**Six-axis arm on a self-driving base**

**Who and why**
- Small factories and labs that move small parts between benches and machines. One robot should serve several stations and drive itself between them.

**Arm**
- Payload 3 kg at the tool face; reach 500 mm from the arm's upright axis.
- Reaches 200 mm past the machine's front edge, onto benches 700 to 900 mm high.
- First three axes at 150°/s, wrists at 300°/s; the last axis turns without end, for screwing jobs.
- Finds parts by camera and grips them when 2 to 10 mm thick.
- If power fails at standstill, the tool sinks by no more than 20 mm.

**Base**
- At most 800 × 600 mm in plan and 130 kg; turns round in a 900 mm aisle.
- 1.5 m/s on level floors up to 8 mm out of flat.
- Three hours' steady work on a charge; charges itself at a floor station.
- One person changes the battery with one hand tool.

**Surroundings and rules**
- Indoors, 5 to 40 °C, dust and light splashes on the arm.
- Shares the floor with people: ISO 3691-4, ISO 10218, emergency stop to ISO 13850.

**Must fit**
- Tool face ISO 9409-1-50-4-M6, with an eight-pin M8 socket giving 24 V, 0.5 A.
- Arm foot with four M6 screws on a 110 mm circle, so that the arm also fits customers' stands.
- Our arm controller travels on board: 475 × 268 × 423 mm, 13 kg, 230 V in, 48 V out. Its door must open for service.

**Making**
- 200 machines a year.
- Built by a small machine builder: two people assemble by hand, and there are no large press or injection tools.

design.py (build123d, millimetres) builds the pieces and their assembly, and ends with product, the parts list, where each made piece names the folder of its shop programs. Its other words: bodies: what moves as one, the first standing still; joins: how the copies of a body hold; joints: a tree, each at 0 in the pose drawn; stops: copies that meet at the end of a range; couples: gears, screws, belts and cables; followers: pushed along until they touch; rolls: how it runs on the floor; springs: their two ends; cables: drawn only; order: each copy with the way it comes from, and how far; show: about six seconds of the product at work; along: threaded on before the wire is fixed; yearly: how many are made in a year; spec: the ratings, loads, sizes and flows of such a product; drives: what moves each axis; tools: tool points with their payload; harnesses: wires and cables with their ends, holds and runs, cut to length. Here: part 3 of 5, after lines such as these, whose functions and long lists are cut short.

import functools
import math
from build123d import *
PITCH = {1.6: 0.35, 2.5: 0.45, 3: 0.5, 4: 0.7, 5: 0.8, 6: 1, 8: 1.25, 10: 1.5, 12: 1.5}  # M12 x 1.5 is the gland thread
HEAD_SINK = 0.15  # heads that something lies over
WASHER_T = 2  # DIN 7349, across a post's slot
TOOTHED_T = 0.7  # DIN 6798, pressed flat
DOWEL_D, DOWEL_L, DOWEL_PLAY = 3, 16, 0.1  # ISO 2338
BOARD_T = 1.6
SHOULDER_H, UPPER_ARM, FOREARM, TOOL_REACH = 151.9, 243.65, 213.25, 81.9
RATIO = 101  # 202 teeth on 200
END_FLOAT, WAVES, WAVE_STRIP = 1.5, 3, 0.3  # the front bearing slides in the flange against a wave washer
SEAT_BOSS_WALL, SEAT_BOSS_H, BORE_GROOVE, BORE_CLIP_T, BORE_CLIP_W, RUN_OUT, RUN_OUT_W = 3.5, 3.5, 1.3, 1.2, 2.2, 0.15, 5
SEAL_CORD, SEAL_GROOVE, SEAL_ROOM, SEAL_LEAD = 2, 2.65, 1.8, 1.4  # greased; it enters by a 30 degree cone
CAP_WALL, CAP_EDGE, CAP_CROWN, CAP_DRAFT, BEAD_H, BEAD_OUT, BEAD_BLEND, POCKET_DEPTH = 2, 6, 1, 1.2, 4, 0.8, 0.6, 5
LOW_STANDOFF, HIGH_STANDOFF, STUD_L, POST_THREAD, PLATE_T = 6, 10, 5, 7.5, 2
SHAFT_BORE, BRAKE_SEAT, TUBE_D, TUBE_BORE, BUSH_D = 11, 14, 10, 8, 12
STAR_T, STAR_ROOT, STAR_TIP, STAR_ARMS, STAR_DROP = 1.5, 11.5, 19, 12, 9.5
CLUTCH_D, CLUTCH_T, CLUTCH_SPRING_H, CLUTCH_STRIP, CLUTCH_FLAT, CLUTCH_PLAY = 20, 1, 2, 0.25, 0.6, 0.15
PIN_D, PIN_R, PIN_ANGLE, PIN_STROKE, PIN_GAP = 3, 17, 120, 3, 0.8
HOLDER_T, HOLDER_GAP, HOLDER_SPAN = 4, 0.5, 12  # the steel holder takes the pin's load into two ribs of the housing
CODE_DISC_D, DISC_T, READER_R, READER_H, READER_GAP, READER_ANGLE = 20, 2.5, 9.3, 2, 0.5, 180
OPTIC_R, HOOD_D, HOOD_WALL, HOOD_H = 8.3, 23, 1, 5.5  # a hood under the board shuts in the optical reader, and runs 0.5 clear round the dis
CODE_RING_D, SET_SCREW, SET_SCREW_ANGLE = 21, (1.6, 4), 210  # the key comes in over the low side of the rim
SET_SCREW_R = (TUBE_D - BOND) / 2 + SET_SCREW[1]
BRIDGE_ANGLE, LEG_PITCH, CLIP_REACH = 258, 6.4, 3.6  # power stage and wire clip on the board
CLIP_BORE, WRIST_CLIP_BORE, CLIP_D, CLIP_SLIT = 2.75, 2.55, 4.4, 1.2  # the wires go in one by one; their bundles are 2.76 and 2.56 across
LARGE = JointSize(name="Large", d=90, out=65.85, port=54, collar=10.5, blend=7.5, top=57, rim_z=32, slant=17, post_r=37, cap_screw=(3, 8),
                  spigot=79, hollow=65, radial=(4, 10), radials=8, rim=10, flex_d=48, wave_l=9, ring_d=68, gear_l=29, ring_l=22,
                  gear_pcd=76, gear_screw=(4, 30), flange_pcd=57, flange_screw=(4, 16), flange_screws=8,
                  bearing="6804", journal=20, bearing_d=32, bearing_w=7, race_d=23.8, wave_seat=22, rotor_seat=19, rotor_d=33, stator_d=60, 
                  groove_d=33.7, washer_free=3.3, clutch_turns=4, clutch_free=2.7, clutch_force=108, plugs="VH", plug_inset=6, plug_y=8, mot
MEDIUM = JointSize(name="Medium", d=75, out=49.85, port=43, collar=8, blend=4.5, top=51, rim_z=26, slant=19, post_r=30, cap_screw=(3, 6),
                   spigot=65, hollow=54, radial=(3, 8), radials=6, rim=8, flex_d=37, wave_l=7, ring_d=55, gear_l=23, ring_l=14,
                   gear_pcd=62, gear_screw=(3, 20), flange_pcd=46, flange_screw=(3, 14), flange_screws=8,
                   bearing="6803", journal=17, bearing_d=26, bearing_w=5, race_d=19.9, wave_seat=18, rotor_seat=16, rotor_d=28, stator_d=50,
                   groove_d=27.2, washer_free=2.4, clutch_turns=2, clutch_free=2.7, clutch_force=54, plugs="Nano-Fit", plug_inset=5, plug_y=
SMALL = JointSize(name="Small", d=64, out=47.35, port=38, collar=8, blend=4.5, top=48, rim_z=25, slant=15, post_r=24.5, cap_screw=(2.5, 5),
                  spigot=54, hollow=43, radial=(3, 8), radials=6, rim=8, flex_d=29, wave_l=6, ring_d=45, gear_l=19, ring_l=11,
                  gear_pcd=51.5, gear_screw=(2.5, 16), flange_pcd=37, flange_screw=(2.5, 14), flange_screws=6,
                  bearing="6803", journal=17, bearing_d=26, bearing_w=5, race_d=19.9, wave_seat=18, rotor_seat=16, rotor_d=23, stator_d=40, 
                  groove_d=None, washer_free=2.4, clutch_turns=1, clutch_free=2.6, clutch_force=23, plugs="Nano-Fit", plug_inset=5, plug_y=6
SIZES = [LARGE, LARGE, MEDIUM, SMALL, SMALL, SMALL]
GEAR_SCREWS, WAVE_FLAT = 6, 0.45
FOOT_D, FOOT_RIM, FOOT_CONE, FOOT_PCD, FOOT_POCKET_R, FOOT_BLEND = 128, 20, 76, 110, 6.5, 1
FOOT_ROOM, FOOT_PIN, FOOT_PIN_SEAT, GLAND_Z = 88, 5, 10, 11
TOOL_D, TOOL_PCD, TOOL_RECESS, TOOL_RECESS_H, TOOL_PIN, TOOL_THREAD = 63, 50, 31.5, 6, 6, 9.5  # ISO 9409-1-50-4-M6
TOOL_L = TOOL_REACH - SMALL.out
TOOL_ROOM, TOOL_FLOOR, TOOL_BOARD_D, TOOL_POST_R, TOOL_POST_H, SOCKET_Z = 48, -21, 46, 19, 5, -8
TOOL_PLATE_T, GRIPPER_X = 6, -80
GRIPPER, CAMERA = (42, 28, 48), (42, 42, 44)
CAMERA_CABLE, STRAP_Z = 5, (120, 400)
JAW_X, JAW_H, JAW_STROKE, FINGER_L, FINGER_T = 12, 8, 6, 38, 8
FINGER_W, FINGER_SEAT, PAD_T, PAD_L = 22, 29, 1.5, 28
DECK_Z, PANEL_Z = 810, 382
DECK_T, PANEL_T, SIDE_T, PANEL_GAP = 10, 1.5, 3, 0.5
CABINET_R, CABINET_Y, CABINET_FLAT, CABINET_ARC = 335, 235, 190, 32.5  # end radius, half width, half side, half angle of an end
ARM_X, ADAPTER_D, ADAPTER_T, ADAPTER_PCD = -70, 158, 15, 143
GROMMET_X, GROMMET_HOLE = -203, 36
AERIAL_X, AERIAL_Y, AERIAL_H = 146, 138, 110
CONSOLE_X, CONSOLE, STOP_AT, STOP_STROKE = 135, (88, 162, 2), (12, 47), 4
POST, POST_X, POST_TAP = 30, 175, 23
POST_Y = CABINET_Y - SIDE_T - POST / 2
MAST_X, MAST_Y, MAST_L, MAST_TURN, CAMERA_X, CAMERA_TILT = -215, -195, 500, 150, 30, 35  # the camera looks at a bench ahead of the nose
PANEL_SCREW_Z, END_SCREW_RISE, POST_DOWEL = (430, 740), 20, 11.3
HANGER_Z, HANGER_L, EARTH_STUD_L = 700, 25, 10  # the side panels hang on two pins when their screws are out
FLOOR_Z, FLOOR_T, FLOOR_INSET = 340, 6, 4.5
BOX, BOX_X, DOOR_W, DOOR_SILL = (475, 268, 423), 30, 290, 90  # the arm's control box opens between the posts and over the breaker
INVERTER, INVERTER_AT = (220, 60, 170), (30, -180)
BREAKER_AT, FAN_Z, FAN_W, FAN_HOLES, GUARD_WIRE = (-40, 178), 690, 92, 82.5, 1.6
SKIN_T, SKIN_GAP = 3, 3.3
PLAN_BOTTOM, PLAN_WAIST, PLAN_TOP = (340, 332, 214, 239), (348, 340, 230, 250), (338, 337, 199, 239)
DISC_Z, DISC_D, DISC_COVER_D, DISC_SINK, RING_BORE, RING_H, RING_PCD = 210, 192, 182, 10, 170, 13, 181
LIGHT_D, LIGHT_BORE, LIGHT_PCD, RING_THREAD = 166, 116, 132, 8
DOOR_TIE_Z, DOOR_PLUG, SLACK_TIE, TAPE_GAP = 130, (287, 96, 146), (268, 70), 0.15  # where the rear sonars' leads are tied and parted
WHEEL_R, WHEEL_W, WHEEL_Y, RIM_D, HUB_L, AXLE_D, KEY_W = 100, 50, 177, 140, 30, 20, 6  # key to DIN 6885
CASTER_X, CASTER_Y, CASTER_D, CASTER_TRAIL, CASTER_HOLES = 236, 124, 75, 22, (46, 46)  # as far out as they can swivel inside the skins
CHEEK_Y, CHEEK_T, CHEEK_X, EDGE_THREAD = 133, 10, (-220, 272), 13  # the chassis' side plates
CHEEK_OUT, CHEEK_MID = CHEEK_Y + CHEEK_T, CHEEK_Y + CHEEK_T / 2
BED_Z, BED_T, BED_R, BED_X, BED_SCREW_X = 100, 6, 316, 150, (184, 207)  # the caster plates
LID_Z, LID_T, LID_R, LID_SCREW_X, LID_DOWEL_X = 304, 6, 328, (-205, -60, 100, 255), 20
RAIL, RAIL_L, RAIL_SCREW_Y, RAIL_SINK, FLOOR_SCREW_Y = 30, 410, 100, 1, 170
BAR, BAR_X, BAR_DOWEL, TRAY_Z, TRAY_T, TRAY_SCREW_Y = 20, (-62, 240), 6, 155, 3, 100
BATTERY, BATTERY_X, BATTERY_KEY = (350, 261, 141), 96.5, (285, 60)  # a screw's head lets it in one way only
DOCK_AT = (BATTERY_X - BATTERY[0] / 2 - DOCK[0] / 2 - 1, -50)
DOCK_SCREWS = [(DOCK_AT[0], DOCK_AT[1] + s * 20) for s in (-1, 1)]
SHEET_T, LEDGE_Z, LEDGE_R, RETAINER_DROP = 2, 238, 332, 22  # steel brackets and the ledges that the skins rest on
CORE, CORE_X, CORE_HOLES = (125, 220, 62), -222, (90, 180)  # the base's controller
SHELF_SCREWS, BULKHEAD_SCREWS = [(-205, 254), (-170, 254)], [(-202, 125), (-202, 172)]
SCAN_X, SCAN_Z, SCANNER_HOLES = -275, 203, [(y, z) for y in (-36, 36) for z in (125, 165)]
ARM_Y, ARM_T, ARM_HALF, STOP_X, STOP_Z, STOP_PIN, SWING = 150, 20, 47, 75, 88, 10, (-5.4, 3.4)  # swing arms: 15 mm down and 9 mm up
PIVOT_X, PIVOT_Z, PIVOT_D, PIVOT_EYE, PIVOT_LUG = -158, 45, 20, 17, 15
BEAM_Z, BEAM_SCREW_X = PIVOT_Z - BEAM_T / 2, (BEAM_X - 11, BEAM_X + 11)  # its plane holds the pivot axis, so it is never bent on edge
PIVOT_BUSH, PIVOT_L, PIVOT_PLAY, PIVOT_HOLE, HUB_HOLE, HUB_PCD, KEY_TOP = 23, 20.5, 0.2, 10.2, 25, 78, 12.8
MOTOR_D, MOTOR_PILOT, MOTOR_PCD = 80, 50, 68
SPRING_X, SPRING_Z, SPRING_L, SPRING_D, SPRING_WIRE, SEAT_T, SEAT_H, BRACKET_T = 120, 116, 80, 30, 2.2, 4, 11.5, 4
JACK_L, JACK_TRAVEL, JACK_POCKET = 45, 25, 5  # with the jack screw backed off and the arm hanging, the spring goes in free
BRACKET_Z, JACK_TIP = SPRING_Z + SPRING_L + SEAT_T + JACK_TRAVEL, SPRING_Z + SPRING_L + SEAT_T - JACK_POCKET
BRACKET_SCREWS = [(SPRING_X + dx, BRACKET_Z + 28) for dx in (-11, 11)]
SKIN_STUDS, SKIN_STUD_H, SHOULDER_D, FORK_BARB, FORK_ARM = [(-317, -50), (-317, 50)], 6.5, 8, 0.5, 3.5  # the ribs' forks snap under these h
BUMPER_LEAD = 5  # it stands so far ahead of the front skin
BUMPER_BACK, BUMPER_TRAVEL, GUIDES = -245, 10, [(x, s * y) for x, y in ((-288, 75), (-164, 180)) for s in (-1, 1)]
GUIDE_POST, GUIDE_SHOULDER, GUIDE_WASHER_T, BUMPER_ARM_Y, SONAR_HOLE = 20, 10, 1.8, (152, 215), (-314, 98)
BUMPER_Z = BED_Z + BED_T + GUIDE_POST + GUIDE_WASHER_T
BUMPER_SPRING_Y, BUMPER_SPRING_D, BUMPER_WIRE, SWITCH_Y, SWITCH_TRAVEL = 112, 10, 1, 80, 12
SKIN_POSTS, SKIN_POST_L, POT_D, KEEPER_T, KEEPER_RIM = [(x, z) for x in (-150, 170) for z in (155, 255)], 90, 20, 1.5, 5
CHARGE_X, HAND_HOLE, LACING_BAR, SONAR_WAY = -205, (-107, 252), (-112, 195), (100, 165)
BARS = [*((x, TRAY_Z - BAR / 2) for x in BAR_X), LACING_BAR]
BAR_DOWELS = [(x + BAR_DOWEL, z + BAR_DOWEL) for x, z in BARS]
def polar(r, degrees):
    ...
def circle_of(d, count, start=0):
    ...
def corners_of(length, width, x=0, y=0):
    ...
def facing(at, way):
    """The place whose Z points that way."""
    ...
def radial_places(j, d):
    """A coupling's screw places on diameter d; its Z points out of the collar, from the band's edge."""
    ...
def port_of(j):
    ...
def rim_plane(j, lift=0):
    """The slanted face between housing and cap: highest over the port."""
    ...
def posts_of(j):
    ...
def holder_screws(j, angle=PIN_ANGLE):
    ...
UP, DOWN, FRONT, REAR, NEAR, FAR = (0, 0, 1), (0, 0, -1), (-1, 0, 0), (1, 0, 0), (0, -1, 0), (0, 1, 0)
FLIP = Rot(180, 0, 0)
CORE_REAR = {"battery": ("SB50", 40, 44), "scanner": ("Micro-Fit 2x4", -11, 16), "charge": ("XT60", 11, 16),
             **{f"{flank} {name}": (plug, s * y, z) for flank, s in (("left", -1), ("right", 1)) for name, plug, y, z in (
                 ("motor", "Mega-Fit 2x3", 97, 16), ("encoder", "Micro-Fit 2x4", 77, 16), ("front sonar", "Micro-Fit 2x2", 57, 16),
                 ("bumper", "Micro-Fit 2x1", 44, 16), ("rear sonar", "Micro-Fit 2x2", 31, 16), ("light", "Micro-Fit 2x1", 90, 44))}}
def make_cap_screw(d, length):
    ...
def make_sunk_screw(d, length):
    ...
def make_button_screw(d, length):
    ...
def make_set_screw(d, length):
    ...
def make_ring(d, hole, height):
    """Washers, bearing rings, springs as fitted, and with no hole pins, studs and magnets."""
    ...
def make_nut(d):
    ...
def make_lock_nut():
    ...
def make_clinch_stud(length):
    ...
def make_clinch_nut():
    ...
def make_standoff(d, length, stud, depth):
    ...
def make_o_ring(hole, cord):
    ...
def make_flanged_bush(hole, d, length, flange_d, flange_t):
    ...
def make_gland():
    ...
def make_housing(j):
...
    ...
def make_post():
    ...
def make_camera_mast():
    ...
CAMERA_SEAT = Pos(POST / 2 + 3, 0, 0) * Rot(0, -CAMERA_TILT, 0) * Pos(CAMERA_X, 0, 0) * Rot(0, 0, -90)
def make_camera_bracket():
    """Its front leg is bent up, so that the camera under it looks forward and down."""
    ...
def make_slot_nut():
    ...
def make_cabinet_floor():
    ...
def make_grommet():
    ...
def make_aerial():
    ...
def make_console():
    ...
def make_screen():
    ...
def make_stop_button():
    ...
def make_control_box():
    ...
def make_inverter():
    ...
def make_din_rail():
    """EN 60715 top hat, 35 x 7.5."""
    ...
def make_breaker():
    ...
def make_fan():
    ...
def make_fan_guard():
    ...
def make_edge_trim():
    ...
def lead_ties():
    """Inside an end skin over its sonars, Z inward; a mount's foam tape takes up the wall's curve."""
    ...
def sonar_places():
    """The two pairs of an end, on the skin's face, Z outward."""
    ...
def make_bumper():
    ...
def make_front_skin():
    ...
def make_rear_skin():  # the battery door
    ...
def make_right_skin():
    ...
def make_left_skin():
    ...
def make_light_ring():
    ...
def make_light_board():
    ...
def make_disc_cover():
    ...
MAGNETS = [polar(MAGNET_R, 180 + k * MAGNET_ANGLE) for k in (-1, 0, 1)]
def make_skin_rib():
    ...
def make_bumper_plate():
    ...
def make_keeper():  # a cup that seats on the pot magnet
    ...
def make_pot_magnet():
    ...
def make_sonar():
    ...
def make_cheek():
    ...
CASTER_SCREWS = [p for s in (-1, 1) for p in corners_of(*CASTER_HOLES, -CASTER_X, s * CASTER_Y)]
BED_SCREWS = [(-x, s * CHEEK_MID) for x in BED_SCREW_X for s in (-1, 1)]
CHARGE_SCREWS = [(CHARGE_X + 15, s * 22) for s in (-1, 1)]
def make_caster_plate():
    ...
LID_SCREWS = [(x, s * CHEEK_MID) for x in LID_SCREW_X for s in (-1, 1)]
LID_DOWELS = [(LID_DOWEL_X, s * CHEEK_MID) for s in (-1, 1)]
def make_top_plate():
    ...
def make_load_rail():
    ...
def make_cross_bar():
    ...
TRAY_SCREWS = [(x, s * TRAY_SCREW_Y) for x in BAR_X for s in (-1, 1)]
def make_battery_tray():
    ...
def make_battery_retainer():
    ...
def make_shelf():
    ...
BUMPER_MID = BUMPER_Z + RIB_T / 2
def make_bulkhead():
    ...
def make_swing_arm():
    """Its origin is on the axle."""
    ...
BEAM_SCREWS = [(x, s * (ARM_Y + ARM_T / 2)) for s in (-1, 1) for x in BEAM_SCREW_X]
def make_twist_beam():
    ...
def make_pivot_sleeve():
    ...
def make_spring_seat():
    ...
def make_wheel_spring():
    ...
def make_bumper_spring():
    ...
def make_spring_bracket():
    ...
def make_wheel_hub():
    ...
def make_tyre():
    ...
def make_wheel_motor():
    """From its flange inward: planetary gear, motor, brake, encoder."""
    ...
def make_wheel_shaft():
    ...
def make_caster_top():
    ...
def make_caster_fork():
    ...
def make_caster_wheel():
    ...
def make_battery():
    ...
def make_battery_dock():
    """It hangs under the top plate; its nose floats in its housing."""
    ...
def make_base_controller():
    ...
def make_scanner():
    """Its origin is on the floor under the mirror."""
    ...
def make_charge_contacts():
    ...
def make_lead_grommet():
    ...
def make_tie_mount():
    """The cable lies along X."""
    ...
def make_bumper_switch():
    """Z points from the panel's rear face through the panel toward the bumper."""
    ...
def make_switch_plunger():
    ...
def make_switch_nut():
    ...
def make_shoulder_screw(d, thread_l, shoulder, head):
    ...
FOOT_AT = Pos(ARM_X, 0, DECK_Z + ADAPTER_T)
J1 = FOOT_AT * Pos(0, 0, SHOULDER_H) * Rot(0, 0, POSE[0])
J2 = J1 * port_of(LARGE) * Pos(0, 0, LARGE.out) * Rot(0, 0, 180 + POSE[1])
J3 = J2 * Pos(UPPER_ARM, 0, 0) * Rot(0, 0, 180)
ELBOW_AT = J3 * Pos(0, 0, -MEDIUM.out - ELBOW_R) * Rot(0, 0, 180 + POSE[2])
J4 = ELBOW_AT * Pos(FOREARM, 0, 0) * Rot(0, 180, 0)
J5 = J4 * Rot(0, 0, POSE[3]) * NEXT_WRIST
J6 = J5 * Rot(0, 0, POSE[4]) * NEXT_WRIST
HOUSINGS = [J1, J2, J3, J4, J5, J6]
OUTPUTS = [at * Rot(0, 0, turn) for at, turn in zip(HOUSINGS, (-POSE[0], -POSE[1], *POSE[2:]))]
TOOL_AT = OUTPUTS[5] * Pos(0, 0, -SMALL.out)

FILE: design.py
HAND_AT = TOOL_AT * Pos(0, 0, -TOOL_L - TOOL_PLATE_T)
JAWS = [HAND_AT * Pos(GRIPPER_X + s * JAW_X, 0, -GRIPPER[2] - JAW_H) * Rot(0, 0, 90 + 90 * s) for s in (-1, 1)]
# The ten collars from the foot to the tool flange
COUPLINGS = [(LARGE, FOOT_AT * Pos(0, 0, SHOULDER_H - LARGE.out)), (LARGE, J1 * port_of(LARGE)), (LARGE, J2 * port_of(LARGE)), (MEDIUM, J3 * port_of(MEDIUM)),
             *((j, ELBOW_AT * end) for j, end in ELBOW_ENDS), *((SMALL, at * port_of(SMALL)) for at in (J4, J5, J6)), (SMALL, TOOL_AT)]

SIDES, ENDS = (-1, 1), (Location(), Rot(0, 0, 180))  # left and right, front and rear
CASTERS = [Pos(x, y, BED_Z) for x, y in corners_of(2 * CASTER_X, 2 * CASTER_Y)]
CONSOLE_AT = Pos(CONSOLE_X, 0, DECK_Z)
MAST_AT = Pos(MAST_X, MAST_Y, DECK_Z) * Rot(0, 0, MAST_TURN)
CAMERA_AT = MAST_AT * Pos(0, 0, MAST_L) * CAMERA_SEAT
SIDE_AT, FAN_AT = Pos(0, SIDE_T - CABINET_Y, PANEL_Z) * Rot(90, 0, 0), facing((0, CABINET_Y - SIDE_T, FAN_Z), NEAR)
FLOOR_TOP, BED_TOP = FLOOR_Z + FLOOR_T, BED_Z + BED_T
DISC_Y = PLAN_WAIST[3] - DISC_SINK


def level(z, spots=((0, 0),)):
    return [Pos(x, y, z) for x, y in spots]


def under(z, spots=((0, 0),)):
    return [place * FLIP for place in level(z, spots)]


def in_joints(size, piece, places=(Location(),), frames=HOUSINGS):
    """Copies of a piece in each joint of one size."""
    return [at * place * piece for j, at in zip(SIZES, frames) if j is size for place in places]


def in_all_joints(piece, *places, frames=HOUSINGS):
    return [at * place(j) * piece for j, at in zip(SIZES, frames) for place in places]


def solenoid_of(j):
    return Rot(0, 0, PIN_ANGLE) * Pos(PIN_R, 0, j.holder + HOLDER_T)


def clip_of(j):
    return Pos(j.notch_x - 0.5, j.plug_y, j.board)


def on_collars(size, piece, places=(Location(),)):
    return [at * place * piece for j, at in COUPLINGS if j is size for place in places]


def sideways(y, spots, sides=SIDES):
    """Places at (x, z) on the flanks, Z outward."""
    return [Pos(x, s * y, z) * Rot(-90 * s, 0, 0) for s in sides for x, z in spots]


def upright(y, thickness, z=0):
    """Places for a plate on each flank whose sketch is a side view."""
    return [Pos(0, at, z) * Rot(90, 0, 0) for at in (-y, y + thickness)]


def on_disc(d, start):
    return [(x, DISC_Z + z) for x, z in circle_of(d, 3, start)]


def on_end_panels(x, way):
    return [facing((e * x, s * POST_Y, z + END_SCREW_RISE), (e * way, 0, 0)) for e in SIDES for s in SIDES for z in PANEL_SCREW_Z]


def copies(piece, places):
    return [place * piece for place in places]


CLUTCH_WASHERS = [lambda j: Pos(0, 0, j.clutch), lambda j: Pos(0, 0, j.star - CLUTCH_T), lambda j: Pos(0, 0, j.star + STAR_T)]
BUMPER_AT = Pos(-BUMPER_LEAD, 0, 0)
SONARS = [end * place for end in (BUMPER_AT, ENDS[1]) for place in sonar_places()]
DOOR_TIES = [ENDS[1] * place for place in lead_ties()]
CHAMFER = Vector(CABINET_FLAT, CABINET_Y, 420), Vector(*polar(CABINET_R, CABINET_ARC), 420)
CHAMFER_AT = facing((CHAMFER[0] + CHAMFER[1]) / 2, (CHAMFER[1] - CHAMFER[0]).cross(Vector(UP))) * Pos(0, 0, PANEL_T)
# Earth studs inside the end panels, the side panels and the deck
EARTH_STUDS = [*(end * CHAMFER_AT for end in ENDS[::-1]), *(facing((s * 110, s * (CABINET_Y - SIDE_T), 540), (0, -s, 0)) for s in SIDES), facing((-60, -190, DECK_Z - DECK_T), DOWN)]
SPRINGS = [(SPRING_X, s * (ARM_Y + ARM_T / 2)) for s in SIDES]
RIBS = [Pos(0, 0, LEDGE_Z), ENDS[1] * Pos(0, 0, LEDGE_Z), ENDS[1] * Pos(0, 0, TRAY_Z + TRAY_T)]
PANEL_SPOTS = [(x, z + PANEL_Z) for x, z in PANEL_HOLES]
LIGHT_BOARDS = [Plane((0, s * DISC_Y, DISC_Z), x_dir=(-s, 0, 0), z_dir=(0, s, 0)).location for s in SIDES]
BOX_FRONT, BOX_TOP = BOX_X - BOX[0] / 2, FLOOR_TOP + BOX[2]
DECK_LEADS = {"left aerial": -80, "operator": 40, "right aerial": 80}
# Tie mounts: the copy that carries each, its place, the way it faces and the way of its cable
MOUNTS = {"payload": ("Cabinet floor-1", (-140, 178, FLOOR_TOP), UP, REAR), "feed 1": ("Cabinet floor-1", (70, 182, FLOOR_TOP), UP, REAR),
          "feed 2": ("Cabinet floor-1", (235, 165, FLOOR_TOP), UP, REAR), "feed 3": ("Cabinet floor-1", (295, 0, FLOOR_TOP), UP, NEAR),
          "feed 4": ("Cabinet floor-1", (235, -170, FLOOR_TOP), UP, FRONT), "arm": ("Control box-1", (BOX_FRONT, 0, BOX_TOP - 14), FRONT, UP),
          "camera": ("Control box-1", (BOX_FRONT, -22, BOX_TOP - 14), FRONT, UP), "mains": ("Control box-1", (-180, -BOX[1] / 2, 400), NEAR, FRONT),
          **{f"{lead} riser": ("Control box-1", (BOX_FRONT, y, 620), FRONT, UP) for lead, y in DECK_LEADS.items()},
          **{f"{lead} top": ("Control box-1", (-90, y, BOX_TOP), UP, REAR) for lead, y in DECK_LEADS.items()},
          **{lead: ("Cross bar-3", (LACING_BAR[0] + BAR / 2, y, LACING_BAR[1]), REAR, DOWN) for lead, (_, y, z) in CORE_REAR.items() if z < 20 and "bumper" not in lead},
          **{f"{flank} light {k}": (f"Cheek-{n}", (x, s * CHEEK_OUT, 284), (0, s, 0), REAR) for n, flank, s in ((1, "left", -1), (2, "right", 1)) for k, x in ((1, -60), (2, 70))},
          **{f"{flank} skin": (f"{flank.title()} skin-1", (50, s * (DISC_Y - SKIN_T), 265), (0, -s, 0), REAR) for flank, s in (("left", -1), ("right", 1))},
          **{f"{flank} sonar {n}": ("Battery tray-1", (x, s * 11, TRAY_Z), DOWN, REAR) for flank, s in (("left", -1), ("right", 1)) for n, x in ((1, -10), (2, 170))},
          **{f"{flank} slack": ("Caster plate-2", (SLACK_TIE[0], s * SLACK_TIE[1], BED_TOP), UP, FRONT) for flank, s in (("left", -1), ("right", 1))},
          **{f"{flank} door": ("Rear skin-1", tuple(at.position), tuple(at.z_axis.direction), UP) for flank, at in zip(("right", "left"), DOOR_TIES)}}

if __name__ == "__main__":
    assembly = Compound(children=[
        *copies(make_cheek(), upright(CHEEK_Y, CHEEK_T)),  # Cheek
        *copies(make_caster_plate(), [end * Pos(0, 0, BED_Z) for end in ENDS]),  # Caster plate
        *copies(make_sunk_screw(5, 16), [end * place for end in ENDS for place in under(BED_Z + HEAD_SINK, BED_SCREWS)]),  # Caster plate screw
        *copies(make_cap_screw(5, 16), level(LID_Z + LID_T, LID_SCREWS)),  # Top plate screw
        Pos(0, 0, LID_Z) * make_top_plate(),  # Top plate-1
        *copies(make_cross_bar(), [Pos(x, 0, z) for x, z in BARS]),  # Cross bar
        *copies(make_cap_screw(6, 20), sideways(CHEEK_OUT, BARS)),  # Cross bar screw
        *copies(make_ring(DOWEL_D, 0, DOWEL_L), sideways(CHEEK_OUT - DOWEL_L, BAR_DOWELS) + under(LID_Z + LID_T, LID_DOWELS) + level(FLOOR_Z, POST_DOWELS)),  # Dowel
        Pos(0, 0, TRAY_Z) * make_battery_tray(),  # Battery tray-1
        *copies(make_sunk_screw(3, 10), level(TRAY_Z + TRAY_T, TRAY_SCREWS)),  # Tray screw
        Pos(BATTERY_X, 0, TRAY_Z + TRAY_T) * make_battery(),  # Battery-1
        Pos(*BATTERY_KEY, TRAY_Z + TRAY_T) * make_cap_screw(5, 8),  # Battery key-1
        Pos(*DOCK_AT, LID_Z) * make_battery_dock(),  # Battery dock-1
        *copies(make_cap_screw(5, 14), level(LID_Z + LID_T, DOCK_SCREWS)),  # Dock screw
        Pos(0, 0, LEDGE_Z) * make_battery_retainer(),  # Battery retainer-1
        *copies(make_cap_screw(5, 12), [facing((CHEEK_X[1] + SHEET_T, s * CHEEK_MID, LEDGE_Z - RETAINER_DROP), REAR) for s in SIDES]),  # Retainer screw
        Pos(0, 0, LEDGE_Z - SHEET_T) * make_shelf(),  # Shelf-1
        Pos(CHEEK_X[0], 0, 0) * make_bulkhead(),  # Bulkhead-1
        *copies(make_clinch_nut(), [place * FLIP for place in sideways(CHEEK_Y - SHEET_T, SHELF_SCREWS) + sideways(CHEEK_Y - SHEET_T, BULKHEAD_SCREWS)]),  # Bracket nut
        *copies(make_cap_screw(5, 16), sideways(CHEEK_OUT, SHELF_SCREWS) + sideways(CHEEK_OUT, BULKHEAD_SCREWS)),  # Bracket screw
        Pos(CORE_X, 0, LEDGE_Z) * make_base_controller(),  # Base controller-1
        *copies(make_button_screw(5, 10), under(LEDGE_Z - SHEET_T, corners_of(*CORE_HOLES, CORE_X))),  # Controller screw
        Pos(SCAN_X, 0, 0) * make_scanner(),  # Laser scanner-1
        *copies(make_cap_screw(5, 10), [facing((CHEEK_X[0] + SHEET_T, y, z), REAR) for y, z in SCANNER_HOLES]),  # Scanner screw
        Pos(CHARGE_X, 0, BED_Z) * make_charge_contacts(),  # Charging contacts-1
        *copies(make_button_screw(5, 16), level(BED_TOP, CHARGE_SCREWS)),  # Contact screw
        *copies(make_caster_top(), CASTERS),  # Caster top
        *copies(make_caster_fork(), CASTERS),  # Caster fork
        *copies(make_caster_wheel(), [at * Pos(CASTER_TRAIL, 0, CASTER_D / 2 - BED_Z) * Rot(90, 0, 0) for at in CASTERS]),  # Caster wheel
        *copies(make_cap_screw(6, 10), [end * place for end in ENDS for place in under(BED_Z - 3, CASTER_SCREWS)]),  # Caster screw
        *copies(make_swing_arm(), upright(ARM_Y, ARM_T, WHEEL_R)),  # Swing arm
        Pos(0, 0, BEAM_Z) * make_twist_beam(),  # Twist beam-1
        *copies(make_cap_screw(6, 16), under(BEAM_Z, BEAM_SCREWS)),  # Beam screw
        *copies(make_flanged_bush(PIVOT_D, PIVOT_BUSH + 0.045, PIVOT_L, 30, 1.95), [place * FLIP for place in sideways(ARM_Y + PIVOT_L, [(PIVOT_X, PIVOT_Z)])]),  # Pivot bush
        *copies(make_pivot_sleeve(), sideways(CHEEK_OUT, [(PIVOT_X, PIVOT_Z)])),  # Pivot sleeve
        *copies(make_ring(30, 10.5, 2.5), sideways(ARM_Y + PIVOT_L + PIVOT_PLAY, [(PIVOT_X, PIVOT_Z)])),  # Pivot washer
        *copies(make_cap_screw(10, 55), sideways(ARM_Y + PIVOT_L + PIVOT_PLAY + 2.5, [(PIVOT_X, PIVOT_Z)])),  # Pivot bolt
        *copies(make_lock_nut(), [place * FLIP for place in sideways(CHEEK_Y, [(PIVOT_X, PIVOT_Z)])]),  # Pivot nut
        *copies(make_ring(STOP_PIN, 0, 35), sideways(CHEEK_Y, [(STOP_X, STOP_Z)])),  # Stop pin
        *copies(make_spring_bracket(), [Pos(SPRING_X, s * CHEEK_OUT, BRACKET_Z) * Rot(0, 0, 90 - 90 * s) for s in SIDES]),  # Spring bracket
        *copies(make_cap_screw(6, 14), sideways(CHEEK_OUT + BRACKET_T, BRACKET_SCREWS)),  # Spring bracket screw
        *copies(make_spring_seat(), level(SPRING_Z - SEAT_T, SPRINGS) + under(BRACKET_Z - JACK_TRAVEL, SPRINGS)),  # Spring seat
        *copies(make_cap_screw(4, 16), level(SPRING_Z - SEAT_T + SEAT_H, SPRINGS)),  # Seat screw

        *copies(make_cap_screw(8, JACK_L), level(JACK_TIP + JACK_L, SPRINGS)),  # Jack screw
        *copies(make_nut(8), level(BRACKET_Z + BRACKET_T, SPRINGS)),  # Jack nut
        *copies(make_wheel_spring(), level(SPRING_Z, SPRINGS)),  # Wheel spring
        *copies(make_wheel_motor(), sideways(ARM_Y, [(0, WHEEL_R)])),  # Wheel motor
        *copies(make_wheel_shaft(), sideways(ARM_Y, [(0, WHEEL_R)])),  # Wheel motor shaft
        *copies(make_cap_screw(6, 30), sideways(ARM_Y + ARM_T, [(x, WHEEL_R + z) for x, z in circle_of(MOTOR_PCD, 4, 45)])),  # Wheel motor screw
        *copies(make_wheel_hub(), sideways(WHEEL_Y, [(0, WHEEL_R)])),  # Wheel hub
        *copies(make_tyre(), sideways(WHEEL_Y, [(0, WHEEL_R)])),  # Tyre
        *copies(make_ring(30, 8.4, 3), sideways(WHEEL_Y + HUB_L, [(0, WHEEL_R)])),  # Hub washer
        *copies(make_cap_screw(8, 20), sideways(WHEEL_Y + HUB_L + 3, [(0, WHEEL_R)])),  # Hub screw
        BUMPER_AT * make_bumper(),  # Bumper-1
        Pos(0, 0, BUMPER_Z) * make_bumper_plate(),  # Bumper plate-1
        *copies(make_standoff(6, GUIDE_POST, 6, 14), level(BED_TOP, GUIDES)),  # Guide post
        *copies(make_ring(24, 8.4, GUIDE_WASHER_T), level(BED_TOP + GUIDE_POST, GUIDES) + under(BED_TOP + GUIDE_POST + GUIDE_SHOULDER, GUIDES)),  # Guide washer
        *copies(make_shoulder_screw(6, 11, GUIDE_SHOULDER, 5.5), level(BED_TOP + GUIDE_POST, GUIDES)),  # Guide screw
        *copies(make_bumper_spring(), [facing((CHEEK_X[0], s * BUMPER_SPRING_Y, BUMPER_MID), FRONT) for s in SIDES]),  # Bumper spring
        *copies(make_clinch_stud(12), [facing((CHEEK_X[0] + SHEET_T, s * BUMPER_SPRING_Y, BUMPER_MID), FRONT) for s in SIDES]),  # Spring stud
        *copies(make_bumper_switch(), [facing((CHEEK_X[0] + SHEET_T, s * SWITCH_Y, BUMPER_MID), FRONT) for s in SIDES]),  # Bumper switch
        *copies(make_switch_plunger(), [facing((CHEEK_X[0] + SHEET_T, s * SWITCH_Y, BUMPER_MID), FRONT) for s in SIDES]),  # Switch plunger
        *copies(make_switch_nut(), [facing((CHEEK_X[0], s * SWITCH_Y, BUMPER_MID), FRONT) for s in SIDES]),  # Switch nut
        Location() * make_front_skin(),  # Front skin-1
        ENDS[1] * make_rear_skin(),  # Rear skin-1
        *copies(make_skin_rib(), RIBS),  # Skin rib
        *copies(make_ring(10, 0, 5), [rib * place for rib in RIBS for place in level(0, MAGNETS)]),  # Rib magnet
        *copies(make_clinch_nut(), [end * place for end in ENDS for place in under(LEDGE_Z - SHEET_T, SKIN_STUDS)]),  # Skin stud nut
        *copies(make_shoulder_screw(5, 5, SKIN_STUD_H, 4), [end * place for end in ENDS for place in level(LEDGE_Z, SKIN_STUDS)]),  # Skin stud
        *copies(make_sonar(), SONARS),  # Sonar pair
        Location() * make_left_skin(),  # Left skin-1
        Location() * make_right_skin(),  # Right skin-1
        *copies(make_standoff(5, SKIN_POST_L, 9, 12), sideways(CHEEK_OUT, SKIN_POSTS)),  # Skin post
        *copies(make_pot_magnet(), sideways(CHEEK_OUT + SKIN_POST_L, SKIN_POSTS)),  # Pot magnet
        *copies(make_keeper(), [place * FLIP for place in sideways(PLAN_WAIST[3] - SKIN_T, SKIN_POSTS)]),  # Keeper
        *copies(make_light_board(), LIGHT_BOARDS),  # Light board
        *copies(make_button_screw(3, 8), sideways(DISC_Y + BOARD_T, on_disc(LIGHT_PCD, 30))),  # Light board screw
        *copies(make_nut(3), [place * FLIP for place in sideways(DISC_Y - SKIN_T, on_disc(LIGHT_PCD, 30))]),  # Light board nut
        *copies(make_light_ring(), LIGHT_BOARDS),  # Light ring
        *copies(make_button_screw(3, 10), [place * FLIP for place in sideways(DISC_Y - SKIN_T, on_disc(RING_PCD, 90))]),  # Light ring screw
        *copies(make_disc_cover(), [at * Pos(0, 0, RING_H - 2) for at in LIGHT_BOARDS]),  # Disc cover
        *copies(make_load_rail(), level(LID_Z + LID_T, [(s * POST_X, 0) for s in SIDES])),  # Load rail
        *copies(make_sunk_screw(6, 35), level(FLOOR_Z - RAIL_SINK, corners_of(2 * POST_X, 2 * RAIL_SCREW_Y))),  # Rail screw
        Pos(0, 0, FLOOR_Z) * make_cabinet_floor(),  # Cabinet floor-1
        *copies(make_cap_screw(8, 25), level(FLOOR_TOP, corners_of(2 * POST_X, 2 * FLOOR_SCREW_Y)) + under(FLOOR_Z, POSTS)),  # Floor screw
        *copies(make_post(), level(FLOOR_TOP, POSTS)),  # Post
        Pos(0, 0, DECK_Z - DECK_T) * make_deck(),  # Deck-1
        *copies(make_sunk_screw(8, 30), level(DECK_Z, POSTS)),  # Deck screw
        *copies(make_end_panel(), [end * Pos(0, 0, PANEL_Z) for end in ENDS[::-1]]),  # End panel
        *copies(make_clinch_nut(), on_end_panels(CABINET_FLAT + PANEL_T, 1)),  # End panel nut
        *copies(make_ring(15, 5.3, WASHER_T), on_end_panels(POST_X - POST / 2, -1)),  # End panel washer
        *copies(make_cap_screw(5, 40), on_end_panels(POST_X - POST / 2 - WASHER_T, -1)),  # End panel screw
        SIDE_AT * make_side_panel(),  # Side panel-1
        ENDS[1] * SIDE_AT * make_service_panel(),  # Service panel-1
        *copies(make_sunk_screw(4, 10), sideways(CABINET_Y, PANEL_SPOTS)),  # Side panel screw
        *copies(make_ring(5, 0, HANGER_L), sideways(CABINET_Y - SIDE_T - HANGER_L, [(s * POST_X, HANGER_Z) for s in SIDES])),  # Hanger pin
        *copies(make_ring(5, 0, EARTH_STUD_L), EARTH_STUDS[:2]),  # Steel earth stud
        *copies(make_ring(5, 0, EARTH_STUD_L), EARTH_STUDS[2:]),  # Aluminium earth stud
        *copies(make_ring(10, 5.3, TOOTHED_T), EARTH_STUDS + level(FLOOR_TOP, EARTH_SCREWS)),  # Earth washer
        *copies(make_nut(5), [at * Pos(0, 0, TOOTHED_T) for at in EARTH_STUDS]),  # Earth nut
        *copies(make_cap_screw(5, 8), level(FLOOR_TOP + TOOTHED_T, EARTH_SCREWS)),  # Earth screw
        *copies(make_slot_nut(), sideways(POST_Y + POST / 2 - 2.2, PANEL_SPOTS)),  # Slot nut
        FAN_AT * make_fan(),  # Fan-1
        FAN_AT * Pos(0, 0, 25) * make_fan_guard(),  # Fan guard-1
        *copies(make_button_screw(4, 12), [FAN_AT * place for place in under(-SIDE_T, FAN_SCREWS) + level(25 + GUARD_WIRE, FAN_SCREWS)]),  # Fan screw
        *copies(make_edge_trim(), level(LID_Z, [RISER]) + level(FLOOR_Z, [RISER])),  # Edge trim
        Pos(BOX_X, 0, FLOOR_TOP) * make_control_box(),  # Control box-1
        *copies(make_cap_screw(6, 10), level(FLOOR_TOP + 3, BOX_SCREWS)),  # Control box screw
        Pos(*INVERTER_AT, FLOOR_TOP) * make_inverter(),  # Inverter-1
        Pos(*BREAKER_AT, FLOOR_TOP) * make_din_rail(),  # DIN rail-1
        Pos(*BREAKER_AT, FLOOR_TOP) * make_breaker(),  # Breaker-1
        *copies(make_cap_screw(5, 8), level(FLOOR_TOP + 3, INVERTER_SCREWS) + level(FLOOR_TOP + 1, DIN_SCREWS)),  # Equipment screw
        CONSOLE_AT * make_console(),  # Operator panel-1
        CONSOLE_AT * make_screen(),  # Operator screen-1
        CONSOLE_AT * Pos(*STOP_AT) * make_stop_button(),  # Stop button-1
        *copies(make_button_screw(3, 8), [CONSOLE_AT * place for place in level(CONSOLE[2], CONSOLE_SCREWS)]),  # Operator panel screw
        *copies(make_aerial(), level(DECK_Z, [(AERIAL_X, s * AERIAL_Y) for s in SIDES])),  # Aerial
        MAST_AT * make_camera_mast(),  # Camera mast-1
        MAST_AT * Pos(0, 0, MAST_L) * make_camera_bracket(),  # Camera bracket-1
        *copies(make_cap_screw(8, 25), under(DECK_Z - DECK_T, [(MAST_X, MAST_Y)]) + [MAST_AT * Pos(0, 0, MAST_L + BRACKET_T)]),  # Mast screw
        CAMERA_AT * make_camera(),  # Camera-1
        *copies(make_cap_screw(4, 10), [CAMERA_AT * place for place in level(BRACKET_T, CAMERA_SCREWS)]),  # Camera screw
        *copies(make_tie_mount(), [Plane(at, x_dir=run, z_dir=out).location for _, at, out, run in MOUNTS.values()]),  # Tie mount
        *copies(make_lead_grommet(), [facing((CHEEK_X[0], s * SONAR_WAY[0], SONAR_WAY[1]), REAR) for s in SIDES]),  # Lead grommet
        Pos(GROMMET_X, 0, DECK_Z - DECK_T) * make_grommet(),  # Grommet-1
        Pos(ARM_X, 0, DECK_Z) * make_adapter(),  # Adapter plate-1
        *copies(make_cap_screw(6, 18), [FOOT_AT * place for place in level(-6, circle_of(ADAPTER_PCD, 6, 30))]),  # Adapter screw
        FOOT_AT * make_foot(),  # Foot-1
        *copies(make_ring(FOOT_PIN, 0, 16), [FOOT_AT * place for place in level(-FOOT_PIN_SEAT, circle_of(FOOT_PCD, 2, 90))]),  # Foot pin
        *copies(make_ring(11, 6.4, TOOTHED_T), [FOOT_AT * place for place in level(FOOT_RIM, circle_of(FOOT_PCD, 4, 45))]),  # Foot washer
        *copies(make_cap_screw(6, 35), [FOOT_AT * place for place in level(FOOT_RIM + TOOTHED_T, circle_of(FOOT_PCD, 4, 45))]),  # Foot screw
        FOOT_AT * facing((1 - FOOT_D / 2, 0, GLAND_Z), FRONT) * make_gland(),  # Gland-1
        J2 * port_of(LARGE) * make_upper_tube(),  # Upper arm tube-1
        ELBOW_AT * make_elbow_bend(),  # Elbow bend-1
        ELBOW_AT * ELBOW_ENDS[1][1] * make_forearm_tube(),  # Forearm tube-1
        *copies(make_cable_strap(), [MAST_AT * Pos(0, 0, z) for z in STRAP_Z]),  # Cable strap
        *in_joints(LARGE, make_housing(LARGE)),  # Large housing
        *in_joints(LARGE, make_cap(LARGE)),  # Large cap
        *in_joints(LARGE, make_cap_gasket(LARGE), [rim_plane(LARGE).location]),  # Large cap gasket
        *in_joints(LARGE, make_button_screw(*LARGE.cap_screw), level(LARGE.top - POCKET_DEPTH, posts_of(LARGE))),  # Large cap screw
        *in_joints(LARGE, make_slide_ring(LARGE), level(LARGE.shoulder), frames=OUTPUTS),  # Large slide ring
        *on_collars(LARGE, make_band(LARGE)),  # Large band
        *on_collars(LARGE, make_sunk_screw(*LARGE.radial), radial_places(LARGE, LARGE.collar_d - 2 * HEAD_SINK)),  # Large coupling screw
        *in_joints(LARGE, make_gear_case(LARGE)),  # Large gear case
        *in_joints(LARGE, make_gear_output(LARGE), frames=OUTPUTS),  # Large gear output
        *in_joints(LARGE, make_wave_generator(LARGE)),  # Large wave generator
        *in_joints(LARGE, make_cap_screw(*LARGE.gear_screw), under(LARGE.gear_back - LARGE.ring_l, circle_of(LARGE.gear_pcd, GEAR_SCREWS, 30))),  # Large gear screw
        *in_joints(LARGE, make_output_flange(LARGE), frames=OUTPUTS),  # Large output flange
        *in_joints(LARGE, make_cap_screw(*LARGE.flange_screw), under(LARGE.dish, circle_of(LARGE.flange_pcd, LARGE.flange_screws)), frames=OUTPUTS),  # Large flange screw
        *in_joints(LARGE, make_o_ring(LARGE.bore - 2 * SEAL_CORD, SEAL_CORD), level(seal_z(LARGE)), frames=OUTPUTS),  # Large output seal
        *in_joints(LARGE, make_wire_tube(LARGE), frames=OUTPUTS),  # Large wire tube
        *in_joints(LARGE, make_motor_shaft(LARGE)),  # Large motor shaft
        *in_joints(LARGE, make_inner_ring(LARGE), level(LARGE.gear_back) + level(LARGE.front_bearing)),  # Large bearing inner ring
        *in_joints(LARGE, make_outer_ring(LARGE), level(LARGE.gear_back) + level(LARGE.front_bearing)),  # Large bearing outer ring
        *in_joints(LARGE, make_wave_washer(LARGE), level(LARGE.front_bearing - END_FLOAT)),  # Large wave washer
        *in_joints(LARGE, make_bearing_circlip(LARGE), level(LARGE.gear_back - BORE_CLIP_T)),  # Large bearing circlip
        *in_joints(LARGE, make_clutch_spring(), level(LARGE.clutch + CLUTCH_T)),  # Large clutch spring
        *in_joints(LARGE, make_brake_holder(LARGE), [Rot(0, 0, PIN_ANGLE) * Pos(0, 0, LARGE.holder)]),  # Large brake holder
        *in_joints(LARGE, make_cap_screw(LARGE.cap_screw[0], 10), level(LARGE.holder + HOLDER_T, holder_screws(LARGE))),  # Large holder screw
        *in_joints(LARGE, make_stator(LARGE), level(LARGE.stator_z)),  # Large stator
        *in_joints(LARGE, make_ring(LARGE.rotor_d, LARGE.rotor_seat, LARGE.stator_l - 5), level(LARGE.stator_z + 2.5)),  # Large rotor
        *in_joints(LARGE, make_joint_board(LARGE), level(LARGE.board)),  # Large drive board
        *in_joints(LARGE, make_standoff(LARGE.cap_screw[0], LOW_STANDOFF, 6, 4.5), level(LARGE.board + BOARD_T, posts_of(LARGE))),  # Large board standoff
        *in_joints(LARGE, make_heat_plate(LARGE), level(LARGE.plate)),  # Large heat plate
        *in_joints(LARGE, make_standoff(LARGE.cap_screw[0], HIGH_STANDOFF, STUD_L, 7), level(LARGE.plate + PLATE_T, posts_of(LARGE))),  # Large cap standoff
        *in_joints(MEDIUM, make_housing(MEDIUM)),  # Medium housing
        *in_joints(MEDIUM, make_cap(MEDIUM)),  # Medium cap
        *in_joints(MEDIUM, make_cap_gasket(MEDIUM), [rim_plane(MEDIUM).location]),  # Medium cap gasket
        *in_joints(MEDIUM, make_button_screw(*MEDIUM.cap_screw), level(MEDIUM.top - POCKET_DEPTH, posts_of(MEDIUM))),  # Medium cap screw
        *in_joints(MEDIUM, make_slide_ring(MEDIUM), level(MEDIUM.shoulder), frames=OUTPUTS),  # Medium slide ring
        *on_collars(MEDIUM, make_band(MEDIUM)),  # Medium band
        *on_collars(MEDIUM, make_sunk_screw(*MEDIUM.radial), radial_places(MEDIUM, MEDIUM.collar_d - 2 * HEAD_SINK)),  # Medium coupling screw
        *in_joints(MEDIUM, make_gear_case(MEDIUM)),  # Medium gear case
        *in_joints(MEDIUM, make_gear_output(MEDIUM), frames=OUTPUTS),  # Medium gear output
        *in_joints(MEDIUM, make_wave_generator(MEDIUM)),  # Medium wave generator
        *in_joints(MEDIUM, make_cap_screw(*MEDIUM.gear_screw), under(MEDIUM.gear_back - MEDIUM.ring_l, circle_of(MEDIUM.gear_pcd, GEAR_SCREWS, 30))),  # Medium gear screw
        *in_joints(MEDIUM, make_output_flange(MEDIUM), frames=OUTPUTS),  # Medium output flange
        *in_joints(MEDIUM, make_cap_screw(*MEDIUM.flange_screw), under(MEDIUM.dish, circle_of(MEDIUM.flange_pcd, MEDIUM.flange_screws)), frames=OUTPUTS),  # Medium flange screw
        *in_joints(MEDIUM, make_o_ring(MEDIUM.bore - 2 * SEAL_CORD, SEAL_CORD), level(seal_z(MEDIUM)), frames=OUTPUTS),  # Medium output seal
        *in_joints(MEDIUM, make_wire_tube(MEDIUM), frames=OUTPUTS),  # Medium wire tube
        *in_joints(MEDIUM, make_motor_shaft(MEDIUM)),  # Medium motor shaft
        *in_joints(MEDIUM, make_inner_ring(MEDIUM), level(MEDIUM.gear_back) + level(MEDIUM.front_bearing)),  # Medium bearing inner ring
        *in_joints(MEDIUM, make_outer_ring(MEDIUM), level(MEDIUM.gear_back) + level(MEDIUM.front_bearing)),  # Medium bearing outer ring
        *in_joints(MEDIUM, make_wave_washer(MEDIUM), level(MEDIUM.front_bearing - END_FLOAT)),  # Medium wave washer
        *in_joints(MEDIUM, make_bearing_circlip(MEDIUM), level(MEDIUM.gear_back - BORE_CLIP_T)),  # Medium bearing circlip
        *in_joints(MEDIUM, make_clutch_spring(), level(MEDIUM.clutch + CLUTCH_T)),  # Medium clutch spring
        *in_joints(MEDIUM, make_brake_holder(MEDIUM), [Rot(0, 0, PIN_ANGLE) * Pos(0, 0, MEDIUM.holder)]),  # Medium brake holder
        *in_joints(MEDIUM, make_cap_screw(MEDIUM.cap_screw[0], 10), level(MEDIUM.holder + HOLDER_T, holder_screws(MEDIUM))),  # Medium holder screw
        *in_joints(MEDIUM, make_stator(MEDIUM), level(MEDIUM.stator_z)),  # Medium stator
        *in_joints(MEDIUM, make_ring(MEDIUM.rotor_d, MEDIUM.rotor_seat, MEDIUM.stator_l - 5), level(MEDIUM.stator_z + 2.5)),  # Medium rotor
        *in_joints(MEDIUM, make_joint_board(MEDIUM), level(MEDIUM.board)),  # Medium drive board
        *in_joints(MEDIUM, make_standoff(MEDIUM.cap_screw[0], LOW_STANDOFF, 6, 4.5), level(MEDIUM.board + BOARD_T, posts_of(MEDIUM))),  # Medium board standoff
        *in_joints(MEDIUM, make_heat_plate(MEDIUM), level(MEDIUM.plate)),  # Medium heat plate
        *in_joints(MEDIUM, make_standoff(MEDIUM.cap_screw[0], HIGH_STANDOFF, STUD_L, 7), level(MEDIUM.plate + PLATE_T, posts_of(MEDIUM))),  # Medium cap standoff
        *in_joints(SMALL, make_housing(SMALL)),  # Small housing
        *in_joints(SMALL, make_cap(SMALL)),  # Small cap
        *in_joints(SMALL, make_cap_gasket(SMALL), [rim_plane(SMALL).location]),  # Small cap gasket
        *in_joints(SMALL, make_button_screw(*SMALL.cap_screw), level(SMALL.top - POCKET_DEPTH, posts_of(SMALL))),  # Small cap screw
        *in_joints(SMALL, make_slide_ring(SMALL), level(SMALL.shoulder), frames=OUTPUTS),  # Small slide ring
        *on_collars(SMALL, make_band(SMALL)),  # Small band
        *on_collars(SMALL, make_sunk_screw(*SMALL.radial), radial_places(SMALL, SMALL.collar_d - 2 * HEAD_SINK)),  # Small coupling screw
        *in_joints(SMALL, make_gear_case(SMALL)),  # Small gear case
        *in_joints(SMALL, make_gear_output(SMALL), frames=OUTPUTS),  # Small gear output
        *in_joints(SMALL, make_wave_generator(SMALL)),  # Small wave generator
        *in_joints(SMALL, make_cap_screw(*SMALL.gear_screw), under(SMALL.gear_back - SMALL.ring_l, circle_of(SMALL.gear_pcd, GEAR_SCREWS, 30))),  # Small gear screw
        *in_joints(SMALL, make_output_flange(SMALL), frames=OUTPUTS),  # Small output flange
        *in_joints(SMALL, make_cap_screw(*SMALL.flange_screw), under(SMALL.dish, circle_of(SMALL.flange_pcd, SMALL.flange_screws)), frames=OUTPUTS),  # Small flange screw
        *in_joints(SMALL, make_o_ring(SMALL.bore - 2 * SEAL_CORD, SEAL_CORD), level(seal_z(SMALL)), frames=OUTPUTS),  # Small output seal
        *in_joints(SMALL, make_wire_tube(SMALL), frames=OUTPUTS),  # Small wire tube
        *in_joints(SMALL, make_motor_shaft(SMALL)),  # Small motor shaft
        *in_joints(SMALL, make_inner_ring(SMALL), level(SMALL.gear_back) + level(SMALL.front_bearing)),  # Small bearing inner ring
        *in_joints(SMALL, make_outer_ring(SMALL), level(SMALL.gear_back) + level(SMALL.front_bearing)),  # Small bearing outer ring
        *in_joints(SMALL, make_wave_washer(SMALL), level(SMALL.front_bearing - END_FLOAT)),  # Small wave washer
        *in_joints(SMALL, make_clutch_spring(), level(SMALL.clutch + CLUTCH_T)),  # Small clutch spring
        *in_joints(SMALL, make_brake_holder(SMALL), [Rot(0, 0, PIN_ANGLE) * Pos(0, 0, SMALL.holder)]),  # Small brake holder
        *in_joints(SMALL, make_cap_screw(SMALL.cap_screw[0], 10), level(SMALL.holder + HOLDER_T, holder_screws(SMALL))),  # Small holder screw
        *in_joints(SMALL, make_stator(SMALL), level(SMALL.stator_z)),  # Small stator
        *in_joints(SMALL, make_ring(SMALL.rotor_d, SMALL.rotor_seat, SMALL.stator_l - 5), level(SMALL.stator_z + 2.5)),  # Small rotor
        *in_joints(SMALL, make_joint_board(SMALL), level(SMALL.board), frames=HOUSINGS[:5]),  # Small drive board
        J6 * Pos(0, 0, SMALL.board) * make_joint_board(SMALL),  # Fused drive board-1
        *in_joints(SMALL, make_standoff(SMALL.cap_screw[0], LOW_STANDOFF, 6, 4.5), level(SMALL.board + BOARD_T, posts_of(SMALL))),  # Small board standoff
        *in_joints(SMALL, make_heat_plate(SMALL), level(SMALL.plate)),  # Small heat plate
        *in_joints(SMALL, make_standoff(SMALL.cap_screw[0], HIGH_STANDOFF, STUD_L, 7), level(SMALL.plate + PLATE_T, posts_of(SMALL))),  # Small cap standoff
        *in_all_joints(make_brake_star(), lambda j: Pos(0, 0, j.star)),  # Brake star
        *in_all_joints(make_clutch_washer(), *CLUTCH_WASHERS),  # Clutch washer
        *in_all_joints(make_circlip(), lambda j: Pos(0, 0, j.circlip)),  # Clutch circlip
        *in_all_joints(make_solenoid(), solenoid_of),  # Brake solenoid
        *in_all_joints(make_brake_pin(), solenoid_of),  # Brake pin
        *in_all_joints(make_ring(CODE_DISC_D, BRAKE_SEAT, DISC_T), lambda j: Pos(0, 0, j.disc)),  # Motor encoder disc
        *in_all_joints(make_reader(3, 4), lambda j: Rot(0, 0, READER_ANGLE) * Pos(OPTIC_R, 0, j.board) * FLIP),  # Motor encoder reader
        *in_all_joints(make_encoder_hood(), lambda j: Pos(0, 0, j.board - HOOD_H)),  # Encoder hood
        *in_all_joints(make_shaft_seal(), lambda j: Pos(0, 0, j.front_bearing)),  # Shaft seal
        *in_all_joints(make_encoder_ring(), lambda j: Rot(0, 0, SET_SCREW_ANGLE) * Pos(0, 0, j.code_ring)),  # Output encoder ring
        *in_all_joints(make_set_screw(*SET_SCREW), lambda j: Rot(0, 0, SET_SCREW_ANGLE) * facing((SET_SCREW_R, 0, j.code_ring + DISC_T / 2), REAR)),  # Encoder set screw
        *in_all_joints(make_reader(4, 5), lambda j: Rot(0, 0, READER_ANGLE) * Pos(READER_R, 0, j.board + BOARD_T)),  # Output encoder reader
        *in_all_joints(make_wire_clip(CLIP_BORE), clip_of, frames=HOUSINGS[:4]),  # Wire clip
        *copies(make_wire_clip(WRIST_CLIP_BORE), [at * clip_of(SMALL) for at in HOUSINGS[4:]]),  # Wrist wire clip
        *in_all_joints(make_gap_pad(), lambda j: Rot(0, 0, BRIDGE_ANGLE) * Pos(j.bridge_r, 0, j.plate)),  # Thermal pad
        *in_all_joints(make_clip_bush(), lambda j: Pos(0, 0, j.plate)),  # Tube bush
        *in_all_joints(make_tube_mouth(), lambda j: Pos(0, 0, j.tube_end), frames=OUTPUTS[:5]),  # Tube mouth
        J6 * Pos(0, 0, SMALL.plate + PLATE_T) * make_slip_ring_case(),  # Slip ring case-1
        J6 * Pos(0, 0, SMALL.plate + PLATE_T) * make_slip_ring_rotor(),  # Slip ring rotor-1
        TOOL_AT * make_tool_flange(),  # Tool flange-1
        TOOL_AT * facing((-TOOL_D / 2, 0, SOCKET_Z), FRONT) * make_tool_socket(),  # Tool socket-1
        *copies(make_standoff(2.5, TOOL_POST_H, STUD_L, 4), [TOOL_AT * place for place in level(TOOL_FLOOR, circle_of(2 * TOOL_POST_R, 2, 90))]),  # Tool board standoff
        TOOL_AT * Pos(0, 0, TOOL_FLOOR + TOOL_POST_H) * make_tool_board(),  # Tool board-1
        *copies(make_button_screw(2.5, 5), [TOOL_AT * place for place in level(TOOL_FLOOR + TOOL_POST_H + BOARD_T, circle_of(2 * TOOL_POST_R, 2, 90))]),  # Tool board screw
        HAND_AT * make_tool_plate(),  # Tool plate-1
        HAND_AT * Pos(0, 0, TOOL_PLATE_T) * make_centring_boss(),  # Centring boss-1
        HAND_AT * Pos(-TOOL_PCD / 2, 0, 0) * make_ring(TOOL_PIN, 0, 12),  # Tool pin-1
        *copies(make_cap_screw(6, 14), [HAND_AT * place for place in under(0, circle_of(TOOL_PCD, 4, 45))]),  # Tool plate screw
        HAND_AT * Pos(GRIPPER_X, 0, 0) * make_gripper(),  # Gripper-1
        *copies(make_jaw(), JAWS),  # Gripper jaw
        *copies(make_finger(), JAWS),  # Finger
        *copies(make_finger_pad(), [jaw * Pos(FINGER_T / 2, 0, PAD_L / 2 - FINGER_L) * Rot(0, 90, 0) for jaw in JAWS]),  # Finger pad
        *copies(make_cap_screw(3, 35), [jaw * place for jaw in JAWS for place in under(-FINGER_SEAT, FINGER_SCREWS)]),  # Finger screw
        *copies(make_cap_screw(4, 12), [HAND_AT * place for place in level(TOOL_PLATE_T, GRIPPER_SCREWS)]),  # Hand screw
    ])


# ================================================================ pieces
AL, AL_SHEET, AL_CAST, STEEL_SHEET, STEEL_PLATE = "aluminium 6061-T6", "aluminium 5052-H32", "aluminium A356", "steel DC01", "mild steel S235"
BRIGHT, GREY, BLUE, WHITE, IVORY, SILVER = "aluminium", "#80847f paint", "#86b4d2 plastic", "#eef2f3 paint", "#e9eae4 plastic", "#9a9ea6 plastic"


def made(name, material, finish, **more):
    return {name: {"folder": name.lower().replace(" ", "_"), "material": material, "finish": finish, **more}}

def bought(name, what, material=None, finish=None, grams=None, threads=None, **more):
    words = {"bought": what, "material": material, "finish": finish, "grams": grams, "threads": threads, **more}
    return {name: {word: value for word, value in words.items() if value is not None}}


def thread(d, start, end, male=False, pitch=None):
    return {"male": male, "d": d, "pitch": pitch or PITCH[d], "from": list(start), "to": list(end)}


def tapped(d, z0, z1, spots=((0, 0),)):
    return [thread(d, (x, y, z0), (x, y, z1)) for x, y in spots]


def standoff(name, d, length, stud, depth, material="brass C360"):
    return bought(name, f"hexagon spacer M{d} x {length}, male-female", material, "nickel",
                  threads=[thread(d, (0, 0, 0), (0, 0, -stud), True), *tapped(d, length, length - depth)])


def joint_pieces(j, gear, gear_grams, motor, motor_grams):
    n, post = j.name, j.cap_screw[0]
    gear = f"strain wave reducer size {gear}, {RATIO}:1, high-torque hat type, with crossed roller bearing, outer ring ground to {j.bore} mm to order"
    motor = f"frameless brushless motor {j.stator_d} x {j.stator_l}, 48 V, {motor}"
    return [made(f"{n} housing", AL_CAST, GREY), made(f"{n} cap", "PP", BLUE), made(f"{n} cap gasket", "foam", "black rubber"),
            made(f"{n} slide ring", "PTFE", "light grey plastic"), made(f"{n} band", "rubber NBR", "black rubber"),
            made(f"{n} output flange", "aluminium 7075-T6", BRIGHT), made(f"{n} wire tube", "stainless steel 303", "stainless steel"),
            made(f"{n} motor shaft", "alloy steel 42CrMo4", "blackened steel"), made(f"{n} drive board", "FR4", "green plastic"), made(f"{n} heat plate", AL_SHEET, BRIGHT),
            bought(f"{n} gear case", gear, "bearing steel 100Cr6", "steel", gear_grams[0]),
            bought(f"{n} gear output", gear, "bearing steel 100Cr6", "steel", gear_grams[1],
                   tapped(j.flange_screw[0], j.gear_front, j.gear_front + 8, circle_of(j.flange_pcd, j.flange_screws))),
            bought(f"{n} wave generator", gear, "bearing steel 100Cr6", "blackened steel", gear_grams[2]),
            bought(f"{n} stator", motor, "electrical steel M270-35A", "copper", motor_grams[0]), bought(f"{n} rotor", motor, "steel C45", "blackened steel", motor_grams[1]),
            bought(f"{n} bearing inner ring", f"BEARING {j.bearing}"), bought(f"{n} bearing outer ring", f"BEARING {j.bearing}"),  # sealed, 2RS
            bought(f"{n} output seal", f"ORING {j.bore - 2 * SEAL_CORD}x{SEAL_CORD}"),
            made(f"{n} brake holder", STEEL_PLATE, "zinc steel"), bought(f"{n} holder screw", f"ISO4762 M{post}x10"),
            bought(f"{n} clutch spring",
                   f"nested wave spring for a {BRAKE_SEAT} mm shaft, {WAVES} waves, {j.clutch_turns} x {CLUTCH_STRIP} mm, {j.clutch_free} free, {j.clutch_force} N at {CLUTCH_SPRING_H} mm",
                   "spring steel", "blackened steel", flexible=True),
            bought(f"{n} wave washer", f"wave spring washer for a {j.bearing_d} mm bearing, {WAVES} waves, {WAVE_STRIP} mm, {j.washer_free} free, 30 N at {END_FLOAT} mm",
                   "spring steel", "blackened steel", 0.4, flexible=True),
            bought(f"{n} cap screw", "ISO7380 M%gx%g" % j.cap_screw, finish="steel"), bought(f"{n} coupling screw", "ISO10642 M%gx%g" % j.radial),
            bought(f"{n} gear screw", "ISO4762 M%gx%g" % j.gear_screw), bought(f"{n} flange screw", "ISO4762 M%gx%g" % j.flange_screw),
            standoff(f"{n} board standoff", post, LOW_STANDOFF, 6, 4.5), standoff(f"{n} cap standoff", post, HIGH_STANDOFF, STUD_L, 7)]


STANDARD = {
    "Caster plate screw": "ISO10642 M5x16", "Top plate screw": "ISO4762 M5x16", "Dowel": "ISO2338 3x16", "Beam screw": "ISO4762 M6x16",
    "Battery key": "ISO4762 M5x8", "Dock screw": "ISO4762 M5x14", "Jack nut": "ISO4032 M8", "Skin stud nut": "CLINCH M5", "Earth nut": "ISO4032 M5", "Earth screw": "ISO4762 M5x8",
    "Cross bar screw": "ISO4762 M6x20", "Tray screw": "ISO10642 M3x10", "Retainer screw": "ISO4762 M5x12",
    "Bracket nut": "CLINCH M5", "Bracket screw": "ISO4762 M5x16", "Controller screw": "ISO7380 M5x10", "Scanner screw": "ISO4762 M5x10",
    "Contact screw": "ISO7380 M5x16", "Caster screw": "ISO4762 M6x10", "Pivot bolt": "ISO4762 M10x55", "Pivot nut": "ISO7040 M10",
    "Stop pin": "ISO2338 10x35", "Spring bracket screw": "ISO4762 M6x14", "Seat screw": "ISO4762 M4x16", "Wheel motor screw": "ISO4762 M6x30",
    "Hub screw": "ISO4762 M8x20", "Spring stud": "STUD M5x12", "Rib magnet": "MAGNET 10x5", "Light board screw": "ISO7380 M3x8",
    "Light board nut": "ISO4032 M3", "Light ring screw": "ISO7380 M3x10", "Rail screw": "ISO10642 M6x35", "Floor screw": "ISO4762 M8x25",
    "End panel nut": "CLINCH M5", "End panel screw": "ISO4762 M5x40",
    "Fan screw": "ISO7380 M4x12", "Control box screw": "ISO4762 M6x10",
    "Equipment screw": "ISO4762 M5x8", "Operator panel screw": "ISO7380 M3x8", "Adapter screw": "ISO4762 M6x18", "Foot pin": "ISO2338 5x16",
    "Foot screw": "ISO4762 M6x35", "Gland": "GLAND M12", "Tool board screw": "ISO7380 M2.5x5",
    "Tool pin": "ISO2338 6x12", "Tool plate screw": "ISO4762 M6x14", "Finger screw": "ISO4762 M3x35", "Hand screw": "ISO4762 M4x12",
    "Mast screw": "ISO4762 M8x25", "Camera screw": "ISO4762 M4x10"}
CASTER = "swivel caster 75 mm, 60 kg, with ball bearings"
WHEEL_MOTOR = "brushless gear motor 24 V 200 W, planetary gearbox 20:1, with 0.6 N m brake and encoder"
SOLENOID = "tubular locking solenoid 48 V 2 W with return spring and hardened pin, 3 mm stroke, M6 x 0.75 nose"
SLIP_RING = "slip ring, 4 circuits, 60 V 2 A"
ELECTRIC_GRIPPER = "electric parallel gripper 24 V 0.5 A, 140 N, 6 mm a jaw, with motor and rack drive"
OPERATOR_PANEL = "operator panel 24 V with screen, push buttons and two-channel emergency stop switch"
BUMPER_SWITCH = f"plunger limit switch M12, 24 V 1 A, normally closed, opens at 2 of its {SWITCH_TRAVEL} mm, with return spring"

PIECES = [
    *joint_pieces(LARGE, 20, (330, 350, 75), "0.8 N m and 6.5 A peak, 3200 rpm", (310, 85)),
